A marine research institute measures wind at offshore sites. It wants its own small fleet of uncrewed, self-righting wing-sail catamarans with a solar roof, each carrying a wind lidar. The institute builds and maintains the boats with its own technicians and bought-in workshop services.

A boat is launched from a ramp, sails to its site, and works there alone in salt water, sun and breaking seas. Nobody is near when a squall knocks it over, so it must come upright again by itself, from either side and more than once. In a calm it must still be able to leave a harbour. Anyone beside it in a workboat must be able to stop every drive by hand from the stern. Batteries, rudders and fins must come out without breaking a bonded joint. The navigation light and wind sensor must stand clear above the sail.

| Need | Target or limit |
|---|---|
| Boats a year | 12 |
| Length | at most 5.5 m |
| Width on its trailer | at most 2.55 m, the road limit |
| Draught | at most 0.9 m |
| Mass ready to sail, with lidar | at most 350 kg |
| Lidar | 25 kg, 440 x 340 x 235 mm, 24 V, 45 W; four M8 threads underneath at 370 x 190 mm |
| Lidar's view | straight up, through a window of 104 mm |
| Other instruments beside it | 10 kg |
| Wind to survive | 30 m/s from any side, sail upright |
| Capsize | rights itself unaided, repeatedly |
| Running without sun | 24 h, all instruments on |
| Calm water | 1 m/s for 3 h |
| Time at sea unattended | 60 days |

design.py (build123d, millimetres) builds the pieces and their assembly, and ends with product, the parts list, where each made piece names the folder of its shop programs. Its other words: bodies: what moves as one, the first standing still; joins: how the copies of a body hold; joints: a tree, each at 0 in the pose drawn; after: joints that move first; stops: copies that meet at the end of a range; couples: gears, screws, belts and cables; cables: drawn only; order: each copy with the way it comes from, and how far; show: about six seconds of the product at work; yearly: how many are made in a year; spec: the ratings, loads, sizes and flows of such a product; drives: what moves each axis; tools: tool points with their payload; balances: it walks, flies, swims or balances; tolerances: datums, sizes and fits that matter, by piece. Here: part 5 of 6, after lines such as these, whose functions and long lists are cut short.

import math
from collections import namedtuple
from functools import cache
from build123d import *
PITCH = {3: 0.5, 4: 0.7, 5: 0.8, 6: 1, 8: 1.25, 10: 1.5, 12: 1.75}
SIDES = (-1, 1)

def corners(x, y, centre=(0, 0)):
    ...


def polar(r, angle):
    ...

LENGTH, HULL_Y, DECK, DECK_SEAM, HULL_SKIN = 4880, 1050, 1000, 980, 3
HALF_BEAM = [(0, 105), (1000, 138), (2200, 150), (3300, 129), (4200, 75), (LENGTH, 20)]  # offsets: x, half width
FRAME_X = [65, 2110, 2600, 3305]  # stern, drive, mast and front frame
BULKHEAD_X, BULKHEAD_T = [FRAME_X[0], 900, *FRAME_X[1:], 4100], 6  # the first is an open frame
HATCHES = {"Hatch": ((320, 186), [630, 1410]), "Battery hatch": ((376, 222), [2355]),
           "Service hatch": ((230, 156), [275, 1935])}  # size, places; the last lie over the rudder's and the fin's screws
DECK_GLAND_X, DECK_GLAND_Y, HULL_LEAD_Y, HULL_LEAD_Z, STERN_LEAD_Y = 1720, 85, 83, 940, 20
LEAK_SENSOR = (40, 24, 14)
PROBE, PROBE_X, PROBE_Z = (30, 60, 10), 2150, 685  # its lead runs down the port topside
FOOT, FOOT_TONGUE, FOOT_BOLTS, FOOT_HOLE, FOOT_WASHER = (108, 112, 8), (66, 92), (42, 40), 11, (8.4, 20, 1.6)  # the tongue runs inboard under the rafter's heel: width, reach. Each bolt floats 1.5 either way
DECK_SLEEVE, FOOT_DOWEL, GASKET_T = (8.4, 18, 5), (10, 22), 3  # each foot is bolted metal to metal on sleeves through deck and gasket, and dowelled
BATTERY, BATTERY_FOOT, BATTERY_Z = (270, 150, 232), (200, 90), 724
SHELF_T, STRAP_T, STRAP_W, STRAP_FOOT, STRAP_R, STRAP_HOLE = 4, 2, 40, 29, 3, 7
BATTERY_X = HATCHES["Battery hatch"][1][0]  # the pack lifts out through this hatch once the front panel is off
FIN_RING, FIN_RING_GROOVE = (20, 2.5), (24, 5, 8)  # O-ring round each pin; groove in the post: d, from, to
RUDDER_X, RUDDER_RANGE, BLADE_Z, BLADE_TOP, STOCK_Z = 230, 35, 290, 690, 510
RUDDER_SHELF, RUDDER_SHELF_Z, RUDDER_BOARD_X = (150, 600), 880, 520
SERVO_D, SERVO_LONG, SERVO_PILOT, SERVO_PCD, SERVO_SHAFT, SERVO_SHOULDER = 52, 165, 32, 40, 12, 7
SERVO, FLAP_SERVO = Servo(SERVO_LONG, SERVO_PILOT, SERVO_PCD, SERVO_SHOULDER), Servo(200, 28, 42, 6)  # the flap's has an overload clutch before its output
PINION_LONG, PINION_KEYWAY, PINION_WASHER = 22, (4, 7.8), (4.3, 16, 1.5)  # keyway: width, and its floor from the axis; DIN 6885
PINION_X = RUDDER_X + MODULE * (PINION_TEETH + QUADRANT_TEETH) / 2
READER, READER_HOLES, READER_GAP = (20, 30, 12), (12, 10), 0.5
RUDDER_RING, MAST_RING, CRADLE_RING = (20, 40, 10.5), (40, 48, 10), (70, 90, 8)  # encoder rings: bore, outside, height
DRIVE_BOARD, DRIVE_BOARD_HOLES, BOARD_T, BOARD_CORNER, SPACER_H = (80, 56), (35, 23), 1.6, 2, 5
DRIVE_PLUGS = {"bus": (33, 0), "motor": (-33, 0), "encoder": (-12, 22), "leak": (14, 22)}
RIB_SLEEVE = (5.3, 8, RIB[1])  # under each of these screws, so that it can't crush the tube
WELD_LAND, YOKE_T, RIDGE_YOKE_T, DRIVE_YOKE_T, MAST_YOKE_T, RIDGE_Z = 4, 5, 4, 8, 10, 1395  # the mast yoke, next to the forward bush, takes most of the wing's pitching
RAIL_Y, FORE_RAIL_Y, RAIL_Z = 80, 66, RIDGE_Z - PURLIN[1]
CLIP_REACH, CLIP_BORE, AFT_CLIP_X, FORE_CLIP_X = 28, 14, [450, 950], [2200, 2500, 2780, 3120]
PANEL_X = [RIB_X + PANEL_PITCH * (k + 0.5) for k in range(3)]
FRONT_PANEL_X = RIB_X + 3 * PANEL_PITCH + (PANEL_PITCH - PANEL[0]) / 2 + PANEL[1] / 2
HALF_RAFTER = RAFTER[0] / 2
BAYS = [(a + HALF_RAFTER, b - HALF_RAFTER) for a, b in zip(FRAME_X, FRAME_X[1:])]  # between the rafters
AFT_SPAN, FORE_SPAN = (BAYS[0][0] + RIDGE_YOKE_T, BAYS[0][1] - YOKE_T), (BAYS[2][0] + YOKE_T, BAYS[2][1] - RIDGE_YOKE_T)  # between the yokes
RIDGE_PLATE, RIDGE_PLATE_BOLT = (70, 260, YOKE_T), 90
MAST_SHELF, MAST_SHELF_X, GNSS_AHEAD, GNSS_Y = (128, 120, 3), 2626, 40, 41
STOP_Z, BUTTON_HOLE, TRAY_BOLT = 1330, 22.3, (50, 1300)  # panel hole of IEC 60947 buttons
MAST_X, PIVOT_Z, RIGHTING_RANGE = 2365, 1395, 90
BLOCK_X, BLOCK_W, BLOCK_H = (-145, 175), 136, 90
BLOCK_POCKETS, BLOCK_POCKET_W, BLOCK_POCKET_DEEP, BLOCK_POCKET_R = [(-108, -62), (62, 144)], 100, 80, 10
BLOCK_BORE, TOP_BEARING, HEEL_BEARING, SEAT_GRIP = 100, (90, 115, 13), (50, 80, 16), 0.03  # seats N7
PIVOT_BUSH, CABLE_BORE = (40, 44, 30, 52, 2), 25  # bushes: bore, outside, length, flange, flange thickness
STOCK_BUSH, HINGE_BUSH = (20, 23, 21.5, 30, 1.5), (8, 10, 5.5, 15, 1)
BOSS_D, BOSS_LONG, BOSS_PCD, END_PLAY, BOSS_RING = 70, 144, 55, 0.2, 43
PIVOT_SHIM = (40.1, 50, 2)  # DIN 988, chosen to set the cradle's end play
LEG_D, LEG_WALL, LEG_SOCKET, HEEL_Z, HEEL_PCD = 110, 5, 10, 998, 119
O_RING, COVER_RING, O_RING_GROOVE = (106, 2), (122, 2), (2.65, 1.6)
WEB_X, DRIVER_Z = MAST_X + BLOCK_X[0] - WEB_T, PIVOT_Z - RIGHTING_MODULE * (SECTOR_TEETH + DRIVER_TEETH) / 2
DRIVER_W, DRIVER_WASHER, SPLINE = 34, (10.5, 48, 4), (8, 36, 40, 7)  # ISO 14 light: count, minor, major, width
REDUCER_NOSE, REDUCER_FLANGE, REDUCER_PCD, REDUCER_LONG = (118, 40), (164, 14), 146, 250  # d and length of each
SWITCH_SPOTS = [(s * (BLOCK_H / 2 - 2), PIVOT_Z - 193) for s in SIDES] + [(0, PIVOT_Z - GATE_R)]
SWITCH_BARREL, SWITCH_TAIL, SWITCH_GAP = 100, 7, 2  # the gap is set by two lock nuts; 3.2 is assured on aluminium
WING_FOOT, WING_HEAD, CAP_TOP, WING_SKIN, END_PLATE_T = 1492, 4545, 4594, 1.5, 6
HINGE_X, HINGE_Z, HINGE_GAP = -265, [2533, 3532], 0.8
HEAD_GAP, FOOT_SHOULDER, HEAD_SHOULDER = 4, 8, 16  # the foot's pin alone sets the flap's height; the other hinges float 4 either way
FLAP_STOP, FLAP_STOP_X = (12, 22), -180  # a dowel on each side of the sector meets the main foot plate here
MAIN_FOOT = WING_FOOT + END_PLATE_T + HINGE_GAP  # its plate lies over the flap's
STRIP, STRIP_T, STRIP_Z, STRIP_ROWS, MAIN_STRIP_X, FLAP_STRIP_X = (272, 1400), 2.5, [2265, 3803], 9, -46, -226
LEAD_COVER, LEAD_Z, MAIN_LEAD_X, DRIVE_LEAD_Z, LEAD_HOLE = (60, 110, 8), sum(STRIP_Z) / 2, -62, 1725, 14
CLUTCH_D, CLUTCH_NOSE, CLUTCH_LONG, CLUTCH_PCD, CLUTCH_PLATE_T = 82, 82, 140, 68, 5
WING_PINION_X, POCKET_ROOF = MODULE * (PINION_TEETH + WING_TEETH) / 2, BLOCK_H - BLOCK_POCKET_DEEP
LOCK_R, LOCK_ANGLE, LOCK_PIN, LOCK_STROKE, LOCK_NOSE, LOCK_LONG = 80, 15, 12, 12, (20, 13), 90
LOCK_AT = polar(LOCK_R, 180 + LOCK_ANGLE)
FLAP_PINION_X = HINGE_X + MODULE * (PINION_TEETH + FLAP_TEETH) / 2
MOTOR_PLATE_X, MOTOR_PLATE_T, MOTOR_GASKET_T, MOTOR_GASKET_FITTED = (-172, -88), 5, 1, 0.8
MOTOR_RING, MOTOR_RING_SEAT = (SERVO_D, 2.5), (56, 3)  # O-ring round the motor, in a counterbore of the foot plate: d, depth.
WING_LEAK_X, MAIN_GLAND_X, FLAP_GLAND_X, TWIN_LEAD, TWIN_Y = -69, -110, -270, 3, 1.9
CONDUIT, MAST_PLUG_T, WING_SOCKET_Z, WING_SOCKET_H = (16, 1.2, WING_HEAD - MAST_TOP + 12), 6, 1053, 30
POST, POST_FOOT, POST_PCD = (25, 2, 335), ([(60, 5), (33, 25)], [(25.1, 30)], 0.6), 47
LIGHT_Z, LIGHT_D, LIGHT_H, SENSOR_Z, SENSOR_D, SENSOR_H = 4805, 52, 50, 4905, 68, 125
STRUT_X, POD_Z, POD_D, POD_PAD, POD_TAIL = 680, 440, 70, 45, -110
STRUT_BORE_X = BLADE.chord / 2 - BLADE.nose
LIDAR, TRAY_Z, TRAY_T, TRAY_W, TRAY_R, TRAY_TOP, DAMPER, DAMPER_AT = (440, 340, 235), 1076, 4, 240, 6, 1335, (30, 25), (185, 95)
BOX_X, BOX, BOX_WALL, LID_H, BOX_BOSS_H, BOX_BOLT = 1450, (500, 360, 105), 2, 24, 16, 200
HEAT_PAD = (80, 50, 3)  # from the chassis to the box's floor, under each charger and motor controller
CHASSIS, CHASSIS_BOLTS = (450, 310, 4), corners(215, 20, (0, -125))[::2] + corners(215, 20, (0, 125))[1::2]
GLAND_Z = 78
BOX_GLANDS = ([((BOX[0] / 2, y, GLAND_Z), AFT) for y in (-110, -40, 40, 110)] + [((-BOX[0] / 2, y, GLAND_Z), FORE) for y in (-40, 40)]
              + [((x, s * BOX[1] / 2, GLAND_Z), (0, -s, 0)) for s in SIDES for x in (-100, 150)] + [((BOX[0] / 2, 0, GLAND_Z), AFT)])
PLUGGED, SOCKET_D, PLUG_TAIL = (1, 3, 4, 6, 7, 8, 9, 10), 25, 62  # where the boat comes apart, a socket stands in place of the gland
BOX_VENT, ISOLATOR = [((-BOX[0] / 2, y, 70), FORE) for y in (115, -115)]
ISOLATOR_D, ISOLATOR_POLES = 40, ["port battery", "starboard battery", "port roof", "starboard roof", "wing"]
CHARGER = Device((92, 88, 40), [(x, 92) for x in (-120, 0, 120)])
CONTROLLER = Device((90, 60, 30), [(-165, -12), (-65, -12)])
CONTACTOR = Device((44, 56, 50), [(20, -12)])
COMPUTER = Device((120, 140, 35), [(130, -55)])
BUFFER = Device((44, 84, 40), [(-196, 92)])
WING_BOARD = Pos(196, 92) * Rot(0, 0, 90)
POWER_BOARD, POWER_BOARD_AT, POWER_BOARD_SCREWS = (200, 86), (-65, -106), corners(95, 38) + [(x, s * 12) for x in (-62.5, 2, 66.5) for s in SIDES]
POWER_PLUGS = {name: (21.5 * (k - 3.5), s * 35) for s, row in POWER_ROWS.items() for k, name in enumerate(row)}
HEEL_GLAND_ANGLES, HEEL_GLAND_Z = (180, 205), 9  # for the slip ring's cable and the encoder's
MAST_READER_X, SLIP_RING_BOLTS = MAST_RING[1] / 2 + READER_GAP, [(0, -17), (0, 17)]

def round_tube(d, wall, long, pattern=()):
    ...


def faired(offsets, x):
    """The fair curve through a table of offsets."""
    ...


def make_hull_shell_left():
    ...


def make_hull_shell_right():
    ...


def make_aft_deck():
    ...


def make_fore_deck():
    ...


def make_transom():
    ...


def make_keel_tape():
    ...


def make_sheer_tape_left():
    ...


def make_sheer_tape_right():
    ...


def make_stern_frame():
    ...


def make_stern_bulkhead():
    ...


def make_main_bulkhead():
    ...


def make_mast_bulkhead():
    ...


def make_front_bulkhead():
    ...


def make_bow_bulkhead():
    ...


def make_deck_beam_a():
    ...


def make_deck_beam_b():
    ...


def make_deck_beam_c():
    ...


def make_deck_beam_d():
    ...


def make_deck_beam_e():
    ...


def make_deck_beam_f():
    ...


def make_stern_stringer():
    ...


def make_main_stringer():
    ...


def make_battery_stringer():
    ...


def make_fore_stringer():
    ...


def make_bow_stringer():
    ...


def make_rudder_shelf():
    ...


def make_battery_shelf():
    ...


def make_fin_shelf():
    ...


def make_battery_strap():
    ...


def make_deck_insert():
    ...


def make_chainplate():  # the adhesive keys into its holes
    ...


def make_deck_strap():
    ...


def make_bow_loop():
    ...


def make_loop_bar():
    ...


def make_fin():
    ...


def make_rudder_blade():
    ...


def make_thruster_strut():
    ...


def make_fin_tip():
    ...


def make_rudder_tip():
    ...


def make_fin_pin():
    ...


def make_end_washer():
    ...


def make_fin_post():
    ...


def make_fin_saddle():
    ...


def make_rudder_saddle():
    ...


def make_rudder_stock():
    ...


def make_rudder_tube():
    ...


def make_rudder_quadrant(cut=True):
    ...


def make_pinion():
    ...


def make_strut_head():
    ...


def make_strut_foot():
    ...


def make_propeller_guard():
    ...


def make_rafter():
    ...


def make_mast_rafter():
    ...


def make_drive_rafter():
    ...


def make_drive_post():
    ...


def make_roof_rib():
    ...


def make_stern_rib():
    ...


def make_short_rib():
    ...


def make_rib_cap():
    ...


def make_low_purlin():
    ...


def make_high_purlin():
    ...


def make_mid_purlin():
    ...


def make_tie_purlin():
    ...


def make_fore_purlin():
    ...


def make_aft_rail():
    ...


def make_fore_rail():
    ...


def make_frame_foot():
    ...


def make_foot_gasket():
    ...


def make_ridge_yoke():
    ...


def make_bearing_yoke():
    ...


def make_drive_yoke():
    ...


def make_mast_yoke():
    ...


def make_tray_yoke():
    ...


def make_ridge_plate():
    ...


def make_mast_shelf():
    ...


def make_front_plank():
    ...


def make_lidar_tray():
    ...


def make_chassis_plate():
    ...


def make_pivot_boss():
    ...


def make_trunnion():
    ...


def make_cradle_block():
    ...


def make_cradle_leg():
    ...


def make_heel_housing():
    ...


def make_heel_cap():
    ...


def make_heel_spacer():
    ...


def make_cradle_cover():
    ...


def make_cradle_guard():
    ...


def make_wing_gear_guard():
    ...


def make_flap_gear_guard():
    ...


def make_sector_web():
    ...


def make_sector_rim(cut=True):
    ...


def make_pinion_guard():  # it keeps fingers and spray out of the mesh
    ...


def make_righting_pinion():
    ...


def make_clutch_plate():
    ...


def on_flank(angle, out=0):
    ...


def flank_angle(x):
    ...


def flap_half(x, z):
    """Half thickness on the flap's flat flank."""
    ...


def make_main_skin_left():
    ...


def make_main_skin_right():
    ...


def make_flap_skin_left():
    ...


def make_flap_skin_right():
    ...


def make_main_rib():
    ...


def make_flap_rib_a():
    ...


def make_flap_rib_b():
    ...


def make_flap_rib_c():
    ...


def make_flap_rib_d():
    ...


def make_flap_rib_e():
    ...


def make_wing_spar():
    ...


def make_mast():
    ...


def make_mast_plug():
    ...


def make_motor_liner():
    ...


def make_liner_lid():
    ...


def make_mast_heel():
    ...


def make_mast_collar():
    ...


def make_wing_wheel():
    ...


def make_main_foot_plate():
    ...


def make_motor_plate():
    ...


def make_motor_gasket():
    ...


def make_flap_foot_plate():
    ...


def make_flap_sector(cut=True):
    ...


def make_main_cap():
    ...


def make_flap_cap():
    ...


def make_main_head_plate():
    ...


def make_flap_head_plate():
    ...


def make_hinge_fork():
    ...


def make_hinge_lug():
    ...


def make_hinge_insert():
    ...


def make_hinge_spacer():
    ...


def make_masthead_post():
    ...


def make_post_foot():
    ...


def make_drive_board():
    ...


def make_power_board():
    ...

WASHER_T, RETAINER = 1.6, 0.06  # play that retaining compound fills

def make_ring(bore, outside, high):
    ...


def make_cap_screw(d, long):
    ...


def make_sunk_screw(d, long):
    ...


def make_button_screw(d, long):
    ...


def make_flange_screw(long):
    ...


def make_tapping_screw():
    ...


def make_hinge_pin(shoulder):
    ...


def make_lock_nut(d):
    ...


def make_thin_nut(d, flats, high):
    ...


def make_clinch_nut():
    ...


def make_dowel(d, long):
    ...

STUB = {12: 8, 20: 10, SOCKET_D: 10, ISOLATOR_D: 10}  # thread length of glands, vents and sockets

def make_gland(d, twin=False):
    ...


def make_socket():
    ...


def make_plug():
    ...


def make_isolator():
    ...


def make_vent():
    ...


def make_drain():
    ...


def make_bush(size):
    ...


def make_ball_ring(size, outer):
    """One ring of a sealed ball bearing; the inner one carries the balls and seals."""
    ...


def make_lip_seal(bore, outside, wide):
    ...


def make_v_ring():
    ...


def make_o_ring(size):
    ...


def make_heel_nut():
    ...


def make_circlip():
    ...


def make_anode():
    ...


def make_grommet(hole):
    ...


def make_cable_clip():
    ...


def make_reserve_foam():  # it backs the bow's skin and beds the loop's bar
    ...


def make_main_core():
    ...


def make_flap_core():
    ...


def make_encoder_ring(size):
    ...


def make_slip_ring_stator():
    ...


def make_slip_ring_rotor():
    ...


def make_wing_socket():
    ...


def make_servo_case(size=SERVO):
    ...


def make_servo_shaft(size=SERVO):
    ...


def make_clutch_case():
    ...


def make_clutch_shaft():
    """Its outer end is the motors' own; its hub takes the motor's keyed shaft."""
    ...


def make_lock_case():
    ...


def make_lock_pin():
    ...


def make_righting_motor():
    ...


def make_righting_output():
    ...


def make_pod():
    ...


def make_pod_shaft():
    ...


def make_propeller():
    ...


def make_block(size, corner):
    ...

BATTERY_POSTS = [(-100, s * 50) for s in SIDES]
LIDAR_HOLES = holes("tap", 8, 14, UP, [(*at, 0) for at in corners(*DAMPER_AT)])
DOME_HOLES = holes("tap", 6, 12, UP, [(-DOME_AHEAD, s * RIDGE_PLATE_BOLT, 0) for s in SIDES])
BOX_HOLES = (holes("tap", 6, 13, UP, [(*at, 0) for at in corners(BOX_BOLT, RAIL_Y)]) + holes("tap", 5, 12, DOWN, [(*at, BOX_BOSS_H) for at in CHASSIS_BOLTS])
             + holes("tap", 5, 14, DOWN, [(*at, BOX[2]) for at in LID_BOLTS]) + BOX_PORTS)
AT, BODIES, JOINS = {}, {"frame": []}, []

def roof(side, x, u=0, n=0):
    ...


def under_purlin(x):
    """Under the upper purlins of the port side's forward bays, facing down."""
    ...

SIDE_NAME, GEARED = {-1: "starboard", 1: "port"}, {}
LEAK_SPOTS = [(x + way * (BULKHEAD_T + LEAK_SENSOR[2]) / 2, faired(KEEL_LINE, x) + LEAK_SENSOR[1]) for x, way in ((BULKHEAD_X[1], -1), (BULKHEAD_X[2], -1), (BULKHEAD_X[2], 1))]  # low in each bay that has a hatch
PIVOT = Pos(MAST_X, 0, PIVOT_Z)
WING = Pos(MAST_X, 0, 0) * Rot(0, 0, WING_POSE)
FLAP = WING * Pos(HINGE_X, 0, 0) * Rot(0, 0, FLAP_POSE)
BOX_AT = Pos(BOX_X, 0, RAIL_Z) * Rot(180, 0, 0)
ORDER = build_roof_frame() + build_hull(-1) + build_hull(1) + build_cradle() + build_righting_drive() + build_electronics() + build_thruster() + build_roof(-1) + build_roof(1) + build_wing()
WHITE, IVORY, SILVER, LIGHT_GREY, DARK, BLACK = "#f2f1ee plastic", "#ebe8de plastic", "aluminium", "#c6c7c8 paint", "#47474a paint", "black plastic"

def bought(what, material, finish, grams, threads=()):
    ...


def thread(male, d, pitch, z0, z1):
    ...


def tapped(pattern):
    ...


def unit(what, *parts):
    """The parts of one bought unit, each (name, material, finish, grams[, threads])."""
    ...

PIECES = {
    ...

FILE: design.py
    **{f"{kind} junction box": bought("potted solar junction box with bypass diodes, 60 x 110 x 8, on a bonding flange", "PC", WHITE, 80) for kind in ("Main", "Flap")},
    **{name: part for kind, frame, lid in (("Hatch", 180, 380), ("Battery hatch", 210, 530), ("Service hatch", 135, 230)) for name, part in
       unit("watertight deck hatch {} x {} with gasket and two latches".format(*HATCHES[kind][0]), (f"{kind} frame", "ASA", "#d8d8d4 plastic", frame), (f"{kind} lid", "ASA", "#d8d8d4 plastic", lid)).items()},
    "Battery": bought("LiFePO4 battery 25.6 V 60 Ah with protection board, thermistor, 40 A fuse and lifting bars", "ABS", BLACK, 14000),
    **unit("wind lidar 24 V 45 W, IP67", ("Lidar", "aluminium", "#34373f paint", 24900, tapped(LIDAR_HOLES)), ("Lidar window", "glass", "#5b7ea3 plastic", 100)),
    "Damper": bought("rubber buffer mount 30 x 25 M8, stud 12 mm and tapped hole", "rubber EPDM", "black rubber", 48, [thread(False, 8, PITCH[8], 0, 10), thread(True, 8, PITCH[8], DAMPER[1], DAMPER[1] + 12)]),
    **unit("satellite terminal with antenna 270 mm, 24 V 10 W, IP67", ("Satellite antenna base", "ASA", "#2c2c2e plastic", 1300, tapped(DOME_HOLES)), ("Satellite antenna lid", "ASA", "#707b8a plastic", 300)),
    "Radio antenna": bought("stub antenna, radio and cellular, M12x1 stud", "ASA", "#85888e plastic", 110, [thread(True, 12, 1, 0, -14)]),
    "GNSS antenna": bought("GNSS antenna 38 mm, M5 socket", "ASA", WHITE, 40, [thread(False, 5, PITCH[5], 0, 9)]),
    "Stop button": bought("emergency stop button 22 mm, 40 mm head, twist release, 2 NC, IP67", "PA6", "dark grey plastic", 60, [thread(True, 22, 1, 0, -16)]),
    "Masthead light": bought("LED all-round navigation light, green, 24 V 2 W, for a 25 mm post", "PC", "#2fe6c0 plastic", 70),
    "Weather sensor": bought("ultrasonic weather sensor 24 V 2 W, CAN, for a 25 mm post", "ASA", "#d9d9dc plastic", 300),
    **unit("aluminium enclosure 500 x 360 x 130 on four feet, with gasket, anodised, IP67", ("Box base", "aluminium", "#b9bcbd paint", 2250, tapped(BOX_HOLES)), ("Box lid", "aluminium", "#b9bcbd paint", 1270)),
    "Solar charger": bought("MPPT solar charger 100 V, 24 V 20 A", "aluminium", "#1f6fc0 plastic", 550),
    "Motor controller": bought("brushless motor controller 24 V 30 A, CAN, with brake output and SSI input", "aluminium", "black paint", 240),
    "Contactor": bought("DC contactor 100 A, coil 24 V 3 W", "PA6-GF30", BLACK, 220),
    "Flap buffer": bought("supercapacitor buffer module 24 V 3 A, 500 J", "aluminium", "black paint", 190),
    "Computer": bought("navigation computer 24 V 6 W with inertial unit, GNSS, radios, CAN, watchdog and a reversing output with its own supply", "aluminium", "grey paint", 650),
}

# Battery rail, 25.6 V: two packs of 60 Ah on leads of 4 mm2, each fused at 40 A in the pack and 30 A on the power board, with the isolator between.
#   Three chargers feed it: 17 A from each side of the roof, 11 A from the wing. The isolator's other three poles break their strings, so that it makes both rails dead in daylight too.
#   Fused on the power board: computer 3 A; lidar and satellite terminal 5 A; masthead light and weather sensor 2 A; contactor coil 2 A, through the stop button.
# Drive rail, 25.6 V, fuse 30 A: behind the contactor, so the stop button cuts every motor, lets the brakes fall in and opens the wing's clutch.
#   Whenever this rail fails, the flap's drive first runs the flap straight on its buffer (7 s and 250 J at most), so that the free wing makes no lift; with the wing locked it stays put.
#   The thruster stands still while the boat rights itself, so the rail carries 26 A at most, 36 A for a moment.
#   Thruster: 19 A, peak 27, fuse 25 A, first motor controller, cable 3 x 4 mm2 down the strut.
#   Righting motor: 11 A, peak 15, fuse 20 A, second motor controller with its brake output and the cradle's encoder, cable 3 x 2.5 mm2 with brake and Hall cores.
#   Rudders: 1.6 A each, peak 2.1, fuse 3 A, a drive board beside each motor (bridge, brake switch, encoder and leak inputs). A hull's three leak sensors share one input, pulled up to the rail.
#   Wing: the same board in the box. Its brake switch works the clutch, 0.6 A; it reads the mast's encoder and the lock's switch.
#   Flap: 1.6 A, peak 2.1, with its drive and absolute encoder in the motor, which also reads the wing's leak sensor. Wing, flap and lock share a fuse of 5 A; the buffer lies in the flap's lead.
# CAN, 125 kbit/s: the power board joins and terminates it, and its four-pole plugs carry it with the supply to the computer, the three drive boards, the flap, the masthead
#   and the water probe. Both motor controllers hang on the computer's terminals.
# Computer: inputs for the three switches of the righting swing and for the antennas, and a reversing output that throws the lock, 0.8 A for a moment. This output is fed from the wing's plug on the drive rail, so the stop button cuts it too.
# The four panels of a side are one string of 66 V; the four strips of a wing face are one of 40 V, on twin leads.
# The slip ring's cable has 2 x 1 mm2 for the wing's solar pair, and 6 x 0.25 mm2 for the flap's and the masthead's supplies, their returns and CAN.
# Hulls, roof strings, cradle, thruster and righting motor unplug at the box; the wing unplugs at its heel.
CABLES, CONNECTOR, RED, JET, GREY = [], "connector", "#a3232b plastic", "black rubber", "#6d7076 plastic"


def way(on, *points, body="frame"):
    return [(body, (on * Pos(point)).position) for point in points]


def cable(d, finish, corners_):
    """A cable from corner to corner, bent round each at 3.6 diameters. A connector parts it in two."""
    if CONNECTOR in corners_:
        k = corners_.index(CONNECTOR)
        cable(d, finish, corners_[:k])
        corners_ = corners_[k + 1:]
    station = lambda body, at, along: [body, [round(v, 2) for v in at], [round(v, 4) for v in along]]
    points = [point for _, point in corners_]
    legs = [(b - a).normalized() for a, b in zip(points, points[1:])]
    through = [station(corners_[0][0], points[0], legs[0])]
    for (body, point), before, after in zip(corners_[1:], legs, legs[1:]):
        reach = 3.6 * d * math.tan(math.radians(before.get_angle(after)) / 2)
        through += [station(body, point - before * reach, before)] + [station(body, point + after * reach, after)] * (reach > 0.5)
    CABLES.append({"d": d, "finish": finish, "through": through + [station(corners_[-1][0], points[-1], legs[-1])]})


BOAT, CHASSIS_TOP, PLUG_H = Location(), BOX_BOSS_H + CHASSIS[2], 9


def terminal(device, k, along=0):
    x, y = device.spots[k]
    return (x + along, y - device.size[1] / 2 + 6, CHASSIS_TOP + device.size[2] - 10)


def plug(name, along=0):
    return (POWER_BOARD_AT[0] + POWER_PLUGS[name][0] + along, POWER_BOARD_AT[1] + POWER_PLUGS[name][1], CHASSIS_TOP + SPACER_H + BOARD_T + PLUG_H)


def through_port(port, aside=(0, 0, 0), inside=26, outside=70):
    """Out of the box by one of its glands, or by a socket and its plug."""
    mouth, inward = Vector(BOX_GLANDS[port][0]) + Vector(aside), Vector(BOX_GLANDS[port][1])
    along = lambda *depths: way(BOX_AT, *(mouth + inward * depth for depth in depths))
    return along(inside + STUB[SOCKET_D], STUB[SOCKET_D]) + [CONNECTOR] + along(-PLUG_TAIL, -PLUG_TAIL - 40) if port in PLUGGED else along(inside, -outside)


def from_box(end, port, aside=(0, 0, 0), inside=26):
    """From a terminal in the box."""
    return way(BOX_AT, end, (*end[:2], GLAND_Z + aside[2])) + through_port(port, aside, inside)


def isolator(pole, dz):
    """Out of one terminal of a pole: the upper is the source's."""
    x, y, z = Vector(ISOLATOR[0]) + Vector(STUB[ISOLATOR_D], 7 * (ISOLATOR_POLES.index(pole) - 2), dz)
    return way(BOX_AT, (x, y, z), (x + 26, y, z))


def drive_plug(at, name, rise, body="frame"):
    """Up from a plug of the drive board that stands at that place."""
    return way(at, *[(*DRIVE_PLUGS[name], SPACER_H + BOARD_T + z) for z in (PLUG_H, rise)], body=body)

def wire_box():
    links = [(terminal(CHARGER, k, 24), plug(f"charger {k + 1}")) for k in range(3)] + [(terminal(CONTROLLER, k, -25), plug(name)) for k, name in enumerate(("thruster", "righting"))]
    links += [(terminal(CONTACTOR, 0, s * 9), plug("contactor", s * 4)) for s in SIDES]
    thin = [(terminal(CONTACTOR, 0), plug("coil")), (terminal(COMPUTER, 0, -48), plug("computer")), (terminal(COMPUTER, 0, 48), plug("wing drive", -5))] + [(terminal(COMPUTER, 0, -40 + 6 * k), terminal(CONTROLLER, k)) for k in range(2)]
    for d, finish, high, pairs in ((5, RED, 92, links), (3, GREY, 100, thin)):
        for a, b in pairs:
            cable(d, finish, way(BOX_AT, a, (*a[:2], high), (*b[:2], high), b))
    for k, pole in enumerate(("starboard roof", "port roof", "wing")):
        end, level = terminal(CHARGER, k, -24), ISOLATOR[0][2] - 5
        cable(4, RED, isolator(pole, -5) + way(BOX_AT, (-165 + 8 * k, 36 - 5 * k, level), (*end[:2], level), end))
    cable(3, RED, isolator("wing", 5) + through_port(1, (0, 6, 0))[:2])
    a, b = plug("wing drive", -2), terminal(BUFFER, 0, -6)
    cable(3, RED, way(BOX_AT, a, (*a[:2], 106), (*b[:2], 106), b))


def wire_side(side):
    name, hull, inboard = SIDE_NAME[side], Pos(0, side * HULL_Y, 0), -side * DECK_GLAND_Y
    roof_gland, hull_port = (8, 9) if side < 0 else (6, 7)

    def to_deck(dx, dn):
        """Under the roof and down through the deck."""
        return way(hull * Pos(DECK_GLAND_X + dx, inboard + side * dn, dn), (0, -side * 80, DECK + 32), (0, 0, DECK + 52))

    for (x, y), s, finish in zip(BATTERY_POSTS, SIDES, (JET, RED)):
        post, aside, pole = (BATTERY_X + x, y, BATTERY_Z + BATTERY[2] + 8), (s * 2.6, 0, 1.5), plug(f"{name} battery", s * 4)
        level = [(DECK_GLAND_X + s * 2.6, inboard - side * 1.5), (1810, HULL_LEAD_Y + s * 2.6), (BULKHEAD_X[2] + 55, HULL_LEAD_Y + s * 2.6)]
        leaving = isolator(f"{name} battery", 5) + through_port(hull_port, aside) if finish == RED else from_box(pole, hull_port, aside)
        cable(5, finish, leaving + to_deck(s * 2.6, -1.5) + way(hull, *[(*at, HULL_LEAD_Z - 1.5) for at in level], (post[0] - 50, *post[1:]), (post[0] - 9, *post[1:])))
    cable(5, RED, isolator(f"{name} battery", -5) + way(BOX_AT, (*pole[:2], ISOLATOR[0][2] - 5), pole))
    board, shelf_top = hull * Pos(RUDDER_BOARD_X, 0, RUDDER_SHELF_Z + SHELF_T), RUDDER_SHELF_Z + SHELF_T
    lead_z = HULL_LEAD_Z - shelf_top - SPACER_H - BOARD_T
    aft = [(DECK_GLAND_X, inboard + side * 3), (1600, -side * 100), (1200, -side * 100), (1000, -STERN_LEAD_Y), (800, -STERN_LEAD_Y)]
    cable(4.5, GREY, from_box(plug(f"{name} rudder"), hull_port, (0, 0, -3)) + to_deck(0, 3) + way(hull, *[(*at, HULL_LEAD_Z) for at in aft]) + drive_plug(board, "bus", lead_z)[::-1])

    # from one leak sensor to the next, through the bulkheads
    on_sensor = lambda k, y: [(LEAK_SPOTS[k][0], y, LEAK_SPOTS[k][1] + LEAK_SENSOR[1] / 2 + rise) for rise in (0, 40)]
    cable(3.5, JET, drive_plug(board, "leak", 30) + way(hull, (840, -8, shelf_top + 36), (840, -8, 720), *on_sensor(0, -8)[::-1]))
    cable(3.5, JET, way(hull, *on_sensor(0, 8), *[(x, STERN_LEAD_Y, z) for x, z in ((860, 720), (860, HULL_LEAD_Z), (960, HULL_LEAD_Z), (960, 700))], (1800, -50, 700), (2040, -50, 660), *on_sensor(1, -8)[::-1]))
    cable(3.5, JET, way(hull, *on_sensor(1, 8), *[(x, HULL_LEAD_Y, z) for x, z in ((2035, 690), (2035, HULL_LEAD_Z + 3), (2145, HULL_LEAD_Z + 3), (2145, 670))], *on_sensor(2, 0)[::-1]))
    if side > 0:
        topside, over = faired(HALF_BEAM, PROBE_X) + 3, DECK + 26
        cable(4.5, JET, way(BOX_AT, plug(f"{name} rudder", 3), (*plug(f"{name} rudder", 3)[:2], GLAND_Z + 6.5)) + through_port(hull_port, (0, 0, 6.5))
              + way(hull, (DECK_GLAND_X + 30, -165, over), (PROBE_X, -165, over), (PROBE_X, topside, over), (PROBE_X, topside, PROBE_Z + PROBE[1] / 2)))
    tail_z, window_x = RUDDER_SHELF_Z - SERVO_LONG + 12, PINION_X + 100
    cable(4, JET, drive_plug(board, "motor", 30) + way(hull, (window_x, 0, shelf_top + 36), (window_x, 0, tail_z), (PINION_X + SERVO_D / 2 - 2, 0, tail_z)))
    reader_x = RUDDER_X - RUDDER_RING[1] / 2 - 6
    cable(3, GREY, drive_plug(board, "encoder", 26) + way(hull, (window_x, 45, shelf_top + 30), (PINION_X + 30, 45, shelf_top + 6), (reader_x, 45, shelf_top + 6), (reader_x, READER[1] / 2, shelf_top + 6)))

    # from panel to panel, and to the charger
    under = lambda x, u, *depths: [way(roof(side, x, u), (0, 0, -n))[0] for n in depths]
    top_u, front_u, front_x, low, charger = 900, 580, FRONT_PANEL_X - 300, 88, max(side, 0)
    for a, b in zip(PANEL_X, PANEL_X[1:]):
        cable(4, JET, under(a + 40, top_u, 4, 40) + under(b - 40, top_u, 40, 4))
    cable(4, JET, under(PANEL_X[2] + 40, top_u, 4, low) + under(PANEL_X[2] + 40, front_u, low) + under(front_x, front_u, low, 4))
    for s, finish, x, u in ((-1, RED, PANEL_X[0] - 40, top_u), (1, JET, front_x + 80, front_u - 20)):
        gland_x = BOX_X + BOX_GLANDS[roof_gland][0][0] + s * 2.5
        along = under(gland_x, 700, low) + under(x, 700, low) if s < 0 else under(gland_x, u, low)
        aside = (s * 2.5, 0, 0)
        leaving = isolator(f"{name} roof", 5) + through_port(roof_gland, aside) if finish == RED else from_box(terminal(CHARGER, charger, -12), roof_gland, aside)
        cable(4, finish, leaving + along + under(x, u, low, 4))


def wire_ridge():
    strut_x, stop_x = STRUT_X + STRUT_BORE_X, FRAME_X[0] - HALF_RAFTER
    cable(9, JET, from_box(terminal(CONTROLLER, 0, 25), 4, inside=34) + way(BOAT, (900, 0, 1300), (830, 0, RIDGE_Z + 10), (strut_x, 0, RIDGE_Z + 10), (strut_x, 0, POD_Z + POD_PAD)))
    aft = lambda s: [(x, s * 2.4 - RAIL_Y, RAIL_Z - CLIP_REACH) for x in (1050, 350)]
    cable(4.5, GREY, from_box(plug("stop button"), 5, (0, 2.7, 0)) + way(BOAT, *aft(-1), (200, 0, STOP_Z), (stop_x - RIDGE_YOKE_T + 26, 0, STOP_Z)))
    cable(4.5, JET, from_box(terminal(COMPUTER, 0, -26), 5, (0, -2.7, 0)) + way(BOAT, *aft(1), (200, -20, 1250), (FRAME_X[0] + 6, -20, 1250), (FRAME_X[0] + 6, -20, 1335), (FRAME_X[0], 0, 1365), (FRAME_X[0], 0, RIDGE_Z - 9)))
    motor_x = BAYS[1][0] - REDUCER_LONG + 25
    cable(9, JET, from_box(terminal(CONTROLLER, 1, 25), 3, inside=34) + way(BOAT, (motor_x, -BOX_GLANDS[3][0][1], DRIVER_Z), (motor_x, -38, DRIVER_Z)))
    for k, ((y, z), aside) in enumerate(zip(SWITCH_SPOTS, [(0, 2.5, -1.4), (0, -2.5, -1.4), (0, 0, 2.9)])):
        cable(4, GREY, from_box(terminal(COMPUTER, 0, -18 + 6 * k), 2, aside) + way(BOAT, (2000, y, z), (WEB_X - SWITCH_GAP - SWITCH_BARREL - SWITCH_TAIL, y, z)))

    # round the cradle's swing to the lidar and the forward antennas
    def forward(k, aside, x, *ends):
        lane = [(under_purlin(at) * Pos(0, 0, CLIP_REACH)).position + Vector(aside) for at in (2000, FRAME_X[2] - 80, FRAME_X[2] + 80, x)]
        return from_box(terminal(COMPUTER, 0, 8 * k), 0, aside) + way(BOAT, *lane, (x, ends[0], lane[-1].Z), *ends[1:])

    lidar_x, dome_x = sum(FORE_SPAN) / 2 - 100, FRAME_X[3] - 80
    cable(4.5, JET, forward(1, (0, -2.6, -1.5), lidar_x, LIDAR[1] / 2))
    cable(4.5, JET, forward(0, (0, 2.6, -1.5), dome_x, 0, (dome_x, 0, RIDGE_Z + RIDGE_PLATE[2])))
    for k, s in enumerate(SIDES):
        x, z = MAST_SHELF_X + GNSS_AHEAD + 48 + 5 * k, PIVOT_Z + BOSS_RING + MAST_SHELF[2] + 5
        cable(2.8, JET, forward(2 + k, (0, s * 1.6, 3), x, s * GNSS_Y, (x, s * GNSS_Y, z), (MAST_SHELF_X + GNSS_AHEAD + 19, s * GNSS_Y, z)))
    cable(3, RED, way(BOX_AT, plug("instruments"), (*plug("instruments")[:2], 100), (*terminal(COMPUTER, 0, 40)[:2], 100), terminal(COMPUTER, 0, 40)))


def wire_wing():
    heel, pocket_x, in_cradle = Pos(MAST_X, 0, HEEL_Z), BLOCK_POCKETS[0][1] - 14, lambda *points: way(PIVOT, *points, body="cradle")
    board_plug = lambda name, along=0: tuple((WING_BOARD * Pos(*DRIVE_PLUGS[name], CHASSIS_TOP + SPACER_H + BOARD_T + PLUG_H) * Pos(0, along)).position)
    on_heel = lambda k, *points: way(heel, *[(*polar(r, HEEL_GLAND_ANGLES[k]), z) for r, z in points], body="cradle")

    # through the aft trunnion, where the cables twist
    def into_cradle(end, port, y, z, x=pocket_x):
        return from_box(end, port, (0, -y, -z), 50) + way(BOAT, (1980, y, PIVOT_Z + z), (FRAME_X[1] - 50, y, PIVOT_Z + z)) + in_cradle((BLOCK_X[0] + 20, y, z), (x, y, z))

    cable(6.5, JET, into_cradle(terminal(CHARGER, 2, -12), 1, -1.5, -4.5) + way(heel, (pocket_x, -1.5, 140), body="cradle")
          + on_heel(0, (114, 75), (114, HEEL_GLAND_Z), (50, HEEL_GLAND_Z), (36, -0.5), (12.5, -0.5)))
    cable(3.5, GREY, into_cradle(board_plug("encoder"), 1, -7.5, -2, pocket_x - 6) + way(heel, (pocket_x - 6, -7.5, 150), body="cradle") + on_heel(1, (106, 60), (106, HEEL_GLAND_Z), (44, HEEL_GLAND_Z))
          + way(heel, (0, -44, 6), (MAST_READER_X + 5, -32, 6), (MAST_READER_X + 5, -READER[1] / 2, 6), body="cradle"))
    reader_x, lane, low, roof_z = BLOCK_X[1] + READER[2] / 2, (LEG_D + BLOCK_W) / 4, -BLOCK_H / 2 - 16, BLOCK_H / 2 - POCKET_ROOF
    cable(3.5, GREY, into_cradle(terminal(CONTROLLER, 1, 12), 1, 0.5, 4) + in_cradle((pocket_x, 0.5, low), (pocket_x, lane, low), (reader_x, lane, low), (reader_x, lane, -READER[1] / 2)))
    tail_z, coil_z = roof_z - CLUTCH_LONG - CLUTCH_PLATE_T - SERVO_LONG + 12, roof_z - CLUTCH_LONG + 15
    cable(4, JET, into_cradle(board_plug("motor", 3), 10, 5, 0.5)
          + in_cradle((pocket_x, 5, low - 9), (pocket_x, lane, low - 9), (WING_PINION_X, lane, low - 9), (WING_PINION_X, lane, tail_z), (WING_PINION_X, SERVO_D / 2 - 2, tail_z)))
    cable(3, RED, into_cradle(board_plug("motor", -3), 10, 4.5, -5) + in_cradle((pocket_x, 4.5, coil_z), (pocket_x, -lane, coil_z), (WING_PINION_X, -lane, coil_z), (WING_PINION_X, -CLUTCH_D / 2, coil_z)))
    lock_x, lock_z = BLOCK_POCKETS[0][0] + 9, roof_z - LOCK_LONG
    cable(3, RED, into_cradle(terminal(COMPUTER, 0, 32), 10, -4.5, 2, lock_x) + in_cradle((lock_x, -4.5, lock_z - 22), (*LOCK_AT, lock_z - 22), (*LOCK_AT, lock_z)))
    for end, port, y in ((plug("masthead"), 1, -5), (terminal(BUFFER, 0, 6), 1, -2), (board_plug("leak"), 10, 0)):  # more cores of the same cables
        cable(3, RED, from_box(end, port, (0, y, 0))[:4])
    a, b = plug("wing drive", 2), board_plug("bus")
    cable(4, GREY, way(BOX_AT, a, (*a[:2], 96), (*b[:2], 96), b))

    # in the mast
    in_wing = lambda *points: way(WING, *points, body="wing")
    rising = lambda x, y, z: in_wing((x, y, WING_SOCKET_Z + WING_SOCKET_H), (x, y, z))
    post_top, motor_top = CAP_TOP + END_PLATE_T + POST[2], MAIN_FOOT - MOTOR_GASKET_FITTED + FLAP_SERVO.long
    cable(4, JET, rising(-11.3, 0, DRIVE_LEAD_Z) + in_wing((FLAP_PINION_X, 0, DRIVE_LEAD_Z), (FLAP_PINION_X, 0, motor_top)))
    cable(2.5, JET, in_wing((WING_LEAK_X, 0, MAIN_FOOT + END_PLATE_T + LEAK_SENSOR[2]), (WING_LEAK_X, 0, motor_top + 15), (FLAP_PINION_X + 14, 0, motor_top + 15), (FLAP_PINION_X + 14, 0, motor_top)))
    cable(4, GREY, rising(2.4, 2, post_top))
    cable(2.5, JET, rising(2.6, -2.2, LIGHT_Z) + in_wing((-POST[0] / 2, 0, LIGHT_Z)))
    for s, finish in zip(SIDES, (JET, RED)):
        y, under_cap, loop_z, flat_z = s * TWIN_Y, WING_HEAD + 14, CAP_TOP + 46, CAP_TOP + 22
        cable(TWIN_LEAD, finish, rising(-7.5, y, LEAD_Z) + in_wing((MAIN_LEAD_X, y, LEAD_Z), (MAIN_LEAD_X, s * on_flank(flank_angle(MAIN_LEAD_X)).Y, LEAD_Z)))
        main = rising(-2.6, y, under_cap) + in_wing((MAIN_GLAND_X, y, under_cap), (MAIN_GLAND_X, y, loop_z), (MAIN_GLAND_X - 40, y, loop_z), (HINGE_X + 60, y + 6, flat_z))
        flap = way(FLAP, (-60, y + 6, flat_z), (FLAP_GLAND_X + 90, y, flat_z), (FLAP_GLAND_X + 40, y, loop_z), (FLAP_GLAND_X, y, loop_z), (FLAP_GLAND_X, y, LEAD_Z + 80),
                   (FLAP_STRIP_X, y, LEAD_Z), (FLAP_STRIP_X, s * flap_half(FLAP_STRIP_X, LEAD_Z), LEAD_Z), body="flap")
        cable(TWIN_LEAD, finish, main + flap)

        # each strip's two tails into the junction box of its face
        for aside, end in corners(15, 1):
            x, flap_x = MAIN_STRIP_X + aside, FLAP_STRIP_X + aside
            gap = [LEAD_Z + end * long / 2 for long in (STRIP_Z[1] - STRIP_Z[0] - STRIP[1], LEAD_COVER[1])]
            cable(2, JET, in_wing(*[(x, s * on_flank(flank_angle(x), STRIP_T).Y, z) for z in gap]))
            cable(2, JET, way(FLAP, *[(flap_x, s * (flap_half(flap_x, z) + STRIP_T), z) for z in gap], body="flap"))


wire_box()
wire_side(-1)
wire_side(1)
wire_ridge()
wire_wing()

if __name__ == "__main__":
    assembly = Compound(children=[
        *[at * make_hull_shell_left() for at in AT["Hull shell left"]],  # Hull shell left
        *[at * make_hull_shell_right() for at in AT["Hull shell right"]],  # Hull shell right
        *[at * make_aft_deck() for at in AT["Aft deck"]],  # Aft deck
        *[at * make_fore_deck() for at in AT["Fore deck"]],  # Fore deck
        *[at * make_transom() for at in AT["Transom"]],  # Transom
        *[at * make_main_skin_left() for at in AT["Main skin left"]],  # Main skin left
        *[at * make_main_skin_right() for at in AT["Main skin right"]],  # Main skin right
        *[at * make_flap_skin_left() for at in AT["Flap skin left"]],  # Flap skin left
        *[at * make_flap_skin_right() for at in AT["Flap skin right"]],  # Flap skin right
        *[at * make_main_rib() for at in AT["Main rib"]],  # Main rib
        *[at * make_flap_rib_a() for at in AT["Flap rib A"]],  # Flap rib A
        *[at * make_flap_rib_b() for at in AT["Flap rib B"]],  # Flap rib B
        *[at * make_flap_rib_c() for at in AT["Flap rib C"]],  # Flap rib C
        *[at * make_flap_rib_d() for at in AT["Flap rib D"]],  # Flap rib D
        *[at * make_flap_rib_e() for at in AT["Flap rib E"]],  # Flap rib E
        *[at * make_stern_frame() for at in AT["Stern frame"]],  # Stern frame
        *[at * make_stern_bulkhead() for at in AT["Stern bulkhead"]],  # Stern bulkhead
        *[at * make_main_bulkhead() for at in AT["Main bulkhead"]],  # Main bulkhead
        *[at * make_mast_bulkhead() for at in AT["Mast bulkhead"]],  # Mast bulkhead
        *[at * make_front_bulkhead() for at in AT["Front bulkhead"]],  # Front bulkhead
        *[at * make_bow_bulkhead() for at in AT["Bow bulkhead"]],  # Bow bulkhead
        *[at * make_stern_stringer() for at in AT["Stern stringer"]],  # Stern stringer
        *[at * make_main_stringer() for at in AT["Main stringer"]],  # Main stringer
        *[at * make_battery_stringer() for at in AT["Battery stringer"]],  # Battery stringer
        *[at * make_fore_stringer() for at in AT["Fore stringer"]],  # Fore stringer
        *[at * make_bow_stringer() for at in AT["Bow stringer"]],  # Bow stringer
        *[at * make_deck_beam_a() for at in AT["Deck beam A"]],  # Deck beam A
        *[at * make_deck_beam_b() for at in AT["Deck beam B"]],  # Deck beam B
        *[at * make_deck_beam_c() for at in AT["Deck beam C"]],  # Deck beam C
        *[at * make_deck_beam_d() for at in AT["Deck beam D"]],  # Deck beam D
        *[at * make_deck_beam_e() for at in AT["Deck beam E"]],  # Deck beam E
        *[at * make_deck_beam_f() for at in AT["Deck beam F"]],  # Deck beam F
        *[at * make_deck_strap() for at in AT["Deck strap"]],  # Deck strap
        *[at * make_rib_cap() for at in AT["Rib cap"]],  # Rib cap
        *[at * make_mast_plug() for at in AT["Mast plug"]],  # Mast plug
        *[at * make_main_cap() for at in AT["Main cap"]],  # Main cap
        *[at * make_flap_cap() for at in AT["Flap cap"]],  # Flap cap
        *[at * make_fin_tip() for at in AT["Fin tip"]],  # Fin tip
        *[at * make_rudder_tip() for at in AT["Rudder tip"]],  # Rudder tip
        *[at * make_propeller_guard() for at in AT["Propeller guard"]],  # Propeller guard
        *[at * make_fin_saddle() for at in AT["Fin saddle"]],  # Fin saddle
        *[at * make_rudder_saddle() for at in AT["Rudder saddle"]],  # Rudder saddle
        *[at * make_motor_liner() for at in AT["Motor liner"]],  # Motor liner
        *[at * make_liner_lid() for at in AT["Liner lid"]],  # Liner lid
        *[at * make_foot_gasket() for at in AT["Foot gasket"]],  # Foot gasket
        *[at * make_motor_gasket() for at in AT["Motor gasket"]],  # Motor gasket
        *[at * make_rudder_shelf() for at in AT["Rudder shelf"]],  # Rudder shelf
        *[at * make_battery_shelf() for at in AT["Battery shelf"]],  # Battery shelf
        *[at * make_fin_shelf() for at in AT["Fin shelf"]],  # Fin shelf
        *[at * make_battery_strap() for at in AT["Battery strap"]],  # Battery strap
        *[at * make_lidar_tray() for at in AT["Lidar tray"]],  # Lidar tray
        *[at * make_chassis_plate() for at in AT["Chassis plate"]],  # Chassis plate
        *[at * make_cradle_cover() for at in AT["Cradle cover"]],  # Cradle cover
        *[at * make_mast_shelf() for at in AT["Mast shelf"]],  # Mast shelf
        *[at * make_ridge_plate() for at in AT["Ridge plate"]],  # Ridge plate
        *[at * make_cradle_guard() for at in AT["Cradle guard"]],  # Cradle guard
        *[at * make_wing_gear_guard() for at in AT["Wing gear guard"]],  # Wing gear guard
        *[at * make_flap_gear_guard() for at in AT["Flap gear guard"]],  # Flap gear guard
        *[at * make_rafter() for at in AT["Rafter"]],  # Rafter
        *[at * make_drive_rafter() for at in AT["Drive rafter"]],  # Drive rafter
        *[at * make_mast_rafter() for at in AT["Mast rafter"]],  # Mast rafter
        *[at * make_drive_post() for at in AT["Drive post"]],  # Drive post
        *[at * make_stern_rib() for at in AT["Stern rib"]],  # Stern rib
        *[at * make_roof_rib() for at in AT["Roof rib"]],  # Roof rib
        *[at * make_short_rib() for at in AT["Short rib"]],  # Short rib
        *[at * make_low_purlin() for at in AT["Low purlin"]],  # Low purlin
        *[at * make_high_purlin() for at in AT["High purlin"]],  # High purlin
        *[at * make_mid_purlin() for at in AT["Mid purlin"]],  # Mid purlin
        *[at * make_tie_purlin() for at in AT["Tie purlin"]],  # Tie purlin
        *[at * make_fore_purlin() for at in AT["Fore purlin"]],  # Fore purlin
        *[at * make_aft_rail() for at in AT["Aft rail"]],  # Aft rail
        *[at * make_fore_rail() for at in AT["Fore rail"]],  # Fore rail
        *[at * make_frame_foot() for at in AT["Frame foot"]],  # Frame foot
        *[at * make_ridge_yoke() for at in AT["Ridge yoke"]],  # Ridge yoke
        *[at * make_bearing_yoke() for at in AT["Bearing yoke"]],  # Bearing yoke
        *[at * make_drive_yoke() for at in AT["Drive yoke"]],  # Drive yoke
        *[at * make_mast_yoke() for at in AT["Mast yoke"]],  # Mast yoke
        *[at * make_tray_yoke() for at in AT["Tray yoke"]],  # Tray yoke
        *[at * make_pivot_boss() for at in AT["Pivot boss"]],  # Pivot boss
        *[at * make_deck_insert() for at in AT["Deck insert"]],  # Deck insert
        *[at * make_chainplate() for at in AT["Chainplate"]],  # Chainplate
        *[at * make_fin_post() for at in AT["Fin post"]],  # Fin post
        *[at * make_rudder_tube() for at in AT["Rudder tube"]],  # Rudder tube
        *[at * make_rudder_quadrant() for at in AT["Rudder quadrant"]],  # Rudder quadrant
        *[at * make_sector_web() for at in AT["Sector web"]],  # Sector web
        *[at * make_clutch_plate() for at in AT["Clutch plate"]],  # Clutch plate
        *[at * make_main_foot_plate() for at in AT["Main foot plate"]],  # Main foot plate
        *[at * make_motor_plate() for at in AT["Motor plate"]],  # Motor plate
        *[at * make_flap_foot_plate() for at in AT["Flap foot plate"]],  # Flap foot plate
        *[at * make_flap_sector() for at in AT["Flap sector"]],  # Flap sector
        *[at * make_flap_head_plate() for at in AT["Flap head plate"]],  # Flap head plate
        *[at * make_masthead_post() for at in AT["Masthead post"]],  # Masthead post
        *[at * make_post_foot() for at in AT["Post foot"]],  # Post foot
        *[at * make_mast_heel() for at in AT["Mast heel"]],  # Mast heel
        *[at * make_cradle_block() for at in AT["Cradle block"]],  # Cradle block
        *[at * make_cradle_leg() for at in AT["Cradle leg"]],  # Cradle leg
        *[at * make_heel_housing() for at in AT["Heel housing"]],  # Heel housing
        *[at * make_heel_cap() for at in AT["Heel cap"]],  # Heel cap
        *[at * make_strut_head() for at in AT["Strut head"]],  # Strut head
        *[at * make_strut_foot() for at in AT["Strut foot"]],  # Strut foot
        *[at * make_main_head_plate() for at in AT["Main head plate"]],  # Main head plate
        *[at * make_mast_collar() for at in AT["Mast collar"]],  # Mast collar
        *[at * make_mast() for at in AT["Mast"]],  # Mast
        *[at * make_wing_spar() for at in AT["Wing spar"]],  # Wing spar
        *[at * make_hinge_fork() for at in AT["Hinge fork"]],  # Hinge fork
        *[at * make_hinge_lug() for at in AT["Hinge lug"]],  # Hinge lug
        *[at * make_hinge_insert() for at in AT["Hinge insert"]],  # Hinge insert
        *[at * make_hinge_spacer() for at in AT["Hinge spacer"]],  # Hinge spacer
        *[at * make_fin() for at in AT["Fin"]],  # Fin
        *[at * make_rudder_blade() for at in AT["Rudder blade"]],  # Rudder blade
        *[at * make_thruster_strut() for at in AT["Thruster strut"]],  # Thruster strut
        *[at * make_front_plank() for at in AT["Front plank"]],  # Front plank
        *[at * make_bow_loop() for at in AT["Bow loop"]],  # Bow loop
        *[at * make_loop_bar() for at in AT["Loop bar"]],  # Loop bar
        *[at * make_fin_pin() for at in AT["Fin pin"]],  # Fin pin
        *[at * make_end_washer() for at in AT["End washer"]],  # End washer
        *[at * make_rudder_stock() for at in AT["Rudder stock"]],  # Rudder stock
        *[at * make_pinion() for at in AT["Pinion"]],  # Pinion
        *[at * make_heel_spacer() for at in AT["Heel spacer"]],  # Heel spacer
        *[at * make_trunnion() for at in AT["Trunnion"]],  # Trunnion
        *[at * make_righting_pinion() for at in AT["Righting pinion"]],  # Righting pinion
        *[at * make_pinion_guard() for at in AT["Pinion guard"]],  # Pinion guard
        *[at * make_sector_rim() for at in AT["Sector rim"]],  # Sector rim
        *[at * make_wing_wheel() for at in AT["Wing wheel"]],  # Wing wheel
        *[at * make_drive_board() for at in AT["Drive board"]],  # Drive board
        *[at * make_power_board() for at in AT["Power board"]],  # Power board
        *[at * make_cap_screw(5, 12) for at in AT["Screw M5x12"]],  # Screw M5x12
        *[at * make_cap_screw(3, 12) for at in AT["Screw M3x12"]],  # Screw M3x12
        *[at * make_cap_screw(3, 16) for at in AT["Screw M3x16"]],  # Screw M3x16
        *[at * make_cap_screw(8, 25) for at in AT["Screw M8x25"]],  # Screw M8x25
        *[at * make_cap_screw(6, 50) for at in AT["Screw M6x50"]],  # Screw M6x50
        *[at * make_cap_screw(6, 45) for at in AT["Screw M6x45"]],  # Screw M6x45
        *[at * make_cap_screw(8, 35) for at in AT["Screw M8x35"]],  # Screw M8x35
        *[at * make_cap_screw(10, 20) for at in AT["Screw M10x20"]],  # Screw M10x20
        *[at * make_cap_screw(6, 12) for at in AT["Screw M6x12"]],  # Screw M6x12
        *[at * make_cap_screw(12, 30) for at in AT["Screw M12x30"]],  # Screw M12x30
        *[at * make_cap_screw(3, 20) for at in AT["Screw M3x20"]],  # Screw M3x20
        *[at * make_cap_screw(5, 16) for at in AT["Screw M5x16"]],  # Screw M5x16
        *[at * make_cap_screw(6, 20) for at in AT["Screw M6x20"]],  # Screw M6x20
        *[at * make_cap_screw(4, 10) for at in AT["Screw M4x10"]],  # Screw M4x10
        *[at * make_cap_screw(5, 35) for at in AT["Screw M5x35"]],  # Screw M5x35
        *[at * make_cap_screw(8, 12) for at in AT["Screw M8x12"]],  # Screw M8x12
        *[at * make_cap_screw(8, 20) for at in AT["Screw M8x20"]],  # Screw M8x20
        *[at * make_cap_screw(6, 16) for at in AT["Screw M6x16"]],  # Screw M6x16
        *[at * make_cap_screw(5, 10) for at in AT["Screw M5x10"]],  # Screw M5x10

        *[at * make_cap_screw(4, 16) for at in AT["Screw M4x16"]],  # Screw M4x16
        *[at * make_cap_screw(6, 35) for at in AT["Screw M6x35"]],  # Screw M6x35
        *[at * make_cap_screw(8, 60) for at in AT["Screw M8x60"]],  # Screw M8x60
        *[at * make_cap_screw(8, 70) for at in AT["Screw M8x70"]],  # Screw M8x70
        *[at * make_cap_screw(3, 6) for at in AT["Screw M3x6"]],  # Screw M3x6
        *[at * make_cap_screw(5, 25) for at in AT["Screw M5x25"]],  # Screw M5x25
        *[at * make_cap_screw(6, 25) for at in AT["Screw M6x25"]],  # Screw M6x25
        *[at * make_sunk_screw(4, 25) for at in AT["Sunk screw M4x25"]],  # Sunk screw M4x25
        *[at * make_sunk_screw(5, 12) for at in AT["Sunk screw M5x12"]],  # Sunk screw M5x12
        *[at * make_sunk_screw(6, 12) for at in AT["Sunk screw M6x12"]],  # Sunk screw M6x12
        *[at * make_sunk_screw(6, 16) for at in AT["Sunk screw M6x16"]],  # Sunk screw M6x16
        *[at * make_button_screw(4, 10) for at in AT["Button screw M4x10"]],  # Button screw M4x10
        *[at * make_button_screw(6, 20) for at in AT["Button screw M6x20"]],  # Button screw M6x20
        *[at * make_flange_screw(12) for at in AT["Flange screw M6x12"]],  # Flange screw M6x12
        *[at * make_flange_screw(16) for at in AT["Flange screw M6x16"]],  # Flange screw M6x16
        *[at * make_ring(6.4, 12, WASHER_T) for at in AT["Washer M6"]],  # Washer M6
        *[at * make_ring(*DECK_SLEEVE) for at in AT["Deck sleeve"]],  # Deck sleeve
        *[at * make_ring(*RIB_SLEEVE) for at in AT["Rib sleeve"]],  # Rib sleeve
        *[at * make_dowel(*FOOT_DOWEL) for at in AT["Dowel 10x22"]],  # Dowel 10x22
        *[at * make_tapping_screw() for at in AT["Tapping screw"]],  # Tapping screw
        *[at * make_ring(8.4, 16, WASHER_T) for at in AT["Washer M8"]],  # Washer M8
        *[at * make_dowel(6, 24) for at in AT["Dowel 6x24"]],  # Dowel 6x24
        *[at * make_dowel(12, 24) for at in AT["Dowel 12x24"]],  # Dowel 12x24
        *[at * make_dowel(*FLAP_STOP) for at in AT["Dowel 12x22"]],  # Dowel 12x22
        *[at * make_thin_nut(20, 24, 3) for at in AT["Nut M20"]],  # Nut M20
        *[at * make_lock_nut(6) for at in AT["Nut M6"]],  # Nut M6
        *[at * make_lock_nut(8) for at in AT["Nut M8"]],  # Nut M8
        *[at * make_thin_nut(12, 15, 2.5) for at in AT["Nut M12"]],  # Nut M12
        *[at * make_thin_nut(22, 26, 2.5) for at in AT["Nut M22"]],  # Nut M22
        *[at * make_lock_nut(10) for at in AT["Nut M10"]],  # Nut M10
        *[at * make_clinch_nut() for at in AT["Clinch nut M6"]],  # Clinch nut M6
        *[at * make_anode() for at in AT["Anode"]],  # Anode
        *[at * make_grommet(LEAD_HOLE) for at in AT["Grommet 14"]],  # Grommet 14
        *[at * make_grommet(BUTTON_HOLE) for at in AT["Grommet 22"]],  # Grommet 22
        *[at * make_grommet(CABLE_BORE) for at in AT["Grommet 25"]],  # Grommet 25
        *[at * make_gland(12) for at in AT["Gland M12"]],  # Gland M12
        *[at * make_gland(12, twin=True) for at in AT["Twin gland M12"]],  # Twin gland M12
        *[at * make_gland(20) for at in AT["Gland M20"]],  # Gland M20
        *[at * make_vent() for at in AT["Hull vent"]],  # Hull vent
        *[at * make_socket() for at in AT["Socket"]],  # Socket
        *[at * make_plug() for at in AT["Plug"]],  # Plug
        *[at * make_wing_socket() for at in AT["Wing socket"]],  # Wing socket
        *[at * make_isolator() for at in AT["Isolator"]],  # Isolator
        *[at * make_block(HEAT_PAD, 2) for at in AT["Heat pad"]],  # Heat pad
        *[at * round_tube(*CONDUIT) for at in AT["Conduit"]],  # Conduit
        *[at * make_keel_tape() for at in AT["Keel tape"]],  # Keel tape
        *[at * make_sheer_tape_left() for at in AT["Sheer tape left"]],  # Sheer tape left
        *[at * make_sheer_tape_right() for at in AT["Sheer tape right"]],  # Sheer tape right
        *[at * make_cable_clip() for at in AT["Cable clip"]],  # Cable clip
        *[at * make_reserve_foam() for at in AT["Reserve foam"]],  # Reserve foam
        *[at * make_main_core() for at in AT["Main core"]],  # Main core
        *[at * make_flap_core() for at in AT["Flap core"]],  # Flap core
        *[at * make_ring(*FOOT_WASHER) for at in AT["Sealing washer"]],  # Sealing washer
        *[at * make_ring(*PINION_WASHER) for at in AT["Pinion washer"]],  # Pinion washer
        *[at * make_ring(*PIVOT_SHIM) for at in AT["Pivot shim"]],  # Pivot shim
        *[at * make_ring(*DRIVER_WASHER) for at in AT["Righting washer"]],  # Righting washer
        *[at * make_ring(3.2, 6, SPACER_H) for at in AT["Spacer M3"]],  # Spacer M3
        *[at * make_hinge_pin(FOOT_SHOULDER) for at in AT["Hinge pin"]],  # Hinge pin
        *[at * make_hinge_pin(HEAD_SHOULDER) for at in AT["Head pin"]],  # Head pin
        *[at * make_circlip() for at in AT["Circlip 80"]],  # Circlip 80
        *[at * make_heel_nut() for at in AT["Heel nut"]],  # Heel nut
        *[at * make_o_ring(O_RING) for at in AT["O-ring 106x2"]],  # O-ring 106x2
        *[at * make_o_ring(FIN_RING) for at in AT["O-ring 20x2.5"]],  # O-ring 20x2.5
        *[at * make_o_ring(COVER_RING) for at in AT["O-ring 122x2"]],  # O-ring 122x2
        *[at * make_o_ring(MOTOR_RING) for at in AT["O-ring 52x2.5"]],  # O-ring 52x2.5
        *[at * make_drain() for at in AT["Heel drain"]],  # Heel drain
        *[at * make_v_ring() for at in AT["V-ring"]],  # V-ring
        *[at * make_lip_seal(20, 35, 7) for at in AT["Stock seal"]],  # Stock seal
        *[at * make_ring(20.2, 40, 2.5) for at in AT["Thrust washer"]],  # Thrust washer
        *[at * make_bush(PIVOT_BUSH) for at in AT["Pivot bush"]],  # Pivot bush
        *[at * make_bush(STOCK_BUSH) for at in AT["Stock bush"]],  # Stock bush
        *[at * make_bush(HINGE_BUSH) for at in AT["Hinge bush"]],  # Hinge bush
        *[at * make_ball_ring(TOP_BEARING, True) for at in AT["Top bearing outer"]],  # Top bearing outer
        *[at * make_ball_ring(TOP_BEARING, False) for at in AT["Top bearing inner"]],  # Top bearing inner
        *[at * make_ball_ring(HEEL_BEARING, True) for at in AT["Heel bearing outer"]],  # Heel bearing outer
        *[at * make_ball_ring(HEEL_BEARING, False) for at in AT["Heel bearing inner"]],  # Heel bearing inner
        *[at * make_servo_case() for at in AT["Wing motor"]],  # Wing motor
        *[at * make_servo_shaft() for at in AT["Wing motor shaft"]],  # Wing motor shaft
        *[at * make_clutch_case() for at in AT["Wing clutch"]],  # Wing clutch
        *[at * make_clutch_shaft() for at in AT["Wing clutch shaft"]],  # Wing clutch shaft
        *[at * make_servo_case(FLAP_SERVO) for at in AT["Flap motor"]],  # Flap motor
        *[at * make_servo_shaft(FLAP_SERVO) for at in AT["Flap motor shaft"]],  # Flap motor shaft
        *[at * make_servo_case() for at in AT["Rudder motor"]],  # Rudder motor
        *[at * make_servo_shaft() for at in AT["Rudder motor shaft"]],  # Rudder motor shaft
        *[at * make_lock_case() for at in AT["Wing lock"]],  # Wing lock
        *[at * make_lock_pin() for at in AT["Wing lock bolt"]],  # Wing lock bolt
        *[at * make_righting_motor() for at in AT["Righting motor"]],  # Righting motor
        *[at * make_righting_output() for at in AT["Righting motor output"]],  # Righting motor output
        *[at * make_pod() for at in AT["Thruster pod"]],  # Thruster pod
        *[at * make_pod_shaft() for at in AT["Thruster shaft"]],  # Thruster shaft
        *[at * make_propeller() for at in AT["Propeller"]],  # Propeller
        *[at * make_slip_ring_stator() for at in AT["Slip ring stator"]],  # Slip ring stator
        *[at * make_slip_ring_rotor() for at in AT["Slip ring rotor"]],  # Slip ring rotor
        *[at * make_encoder_ring(RUDDER_RING) for at in AT["Rudder encoder ring"]],  # Rudder encoder ring
        *[at * make_encoder_ring(MAST_RING) for at in AT["Mast encoder ring"]],  # Mast encoder ring
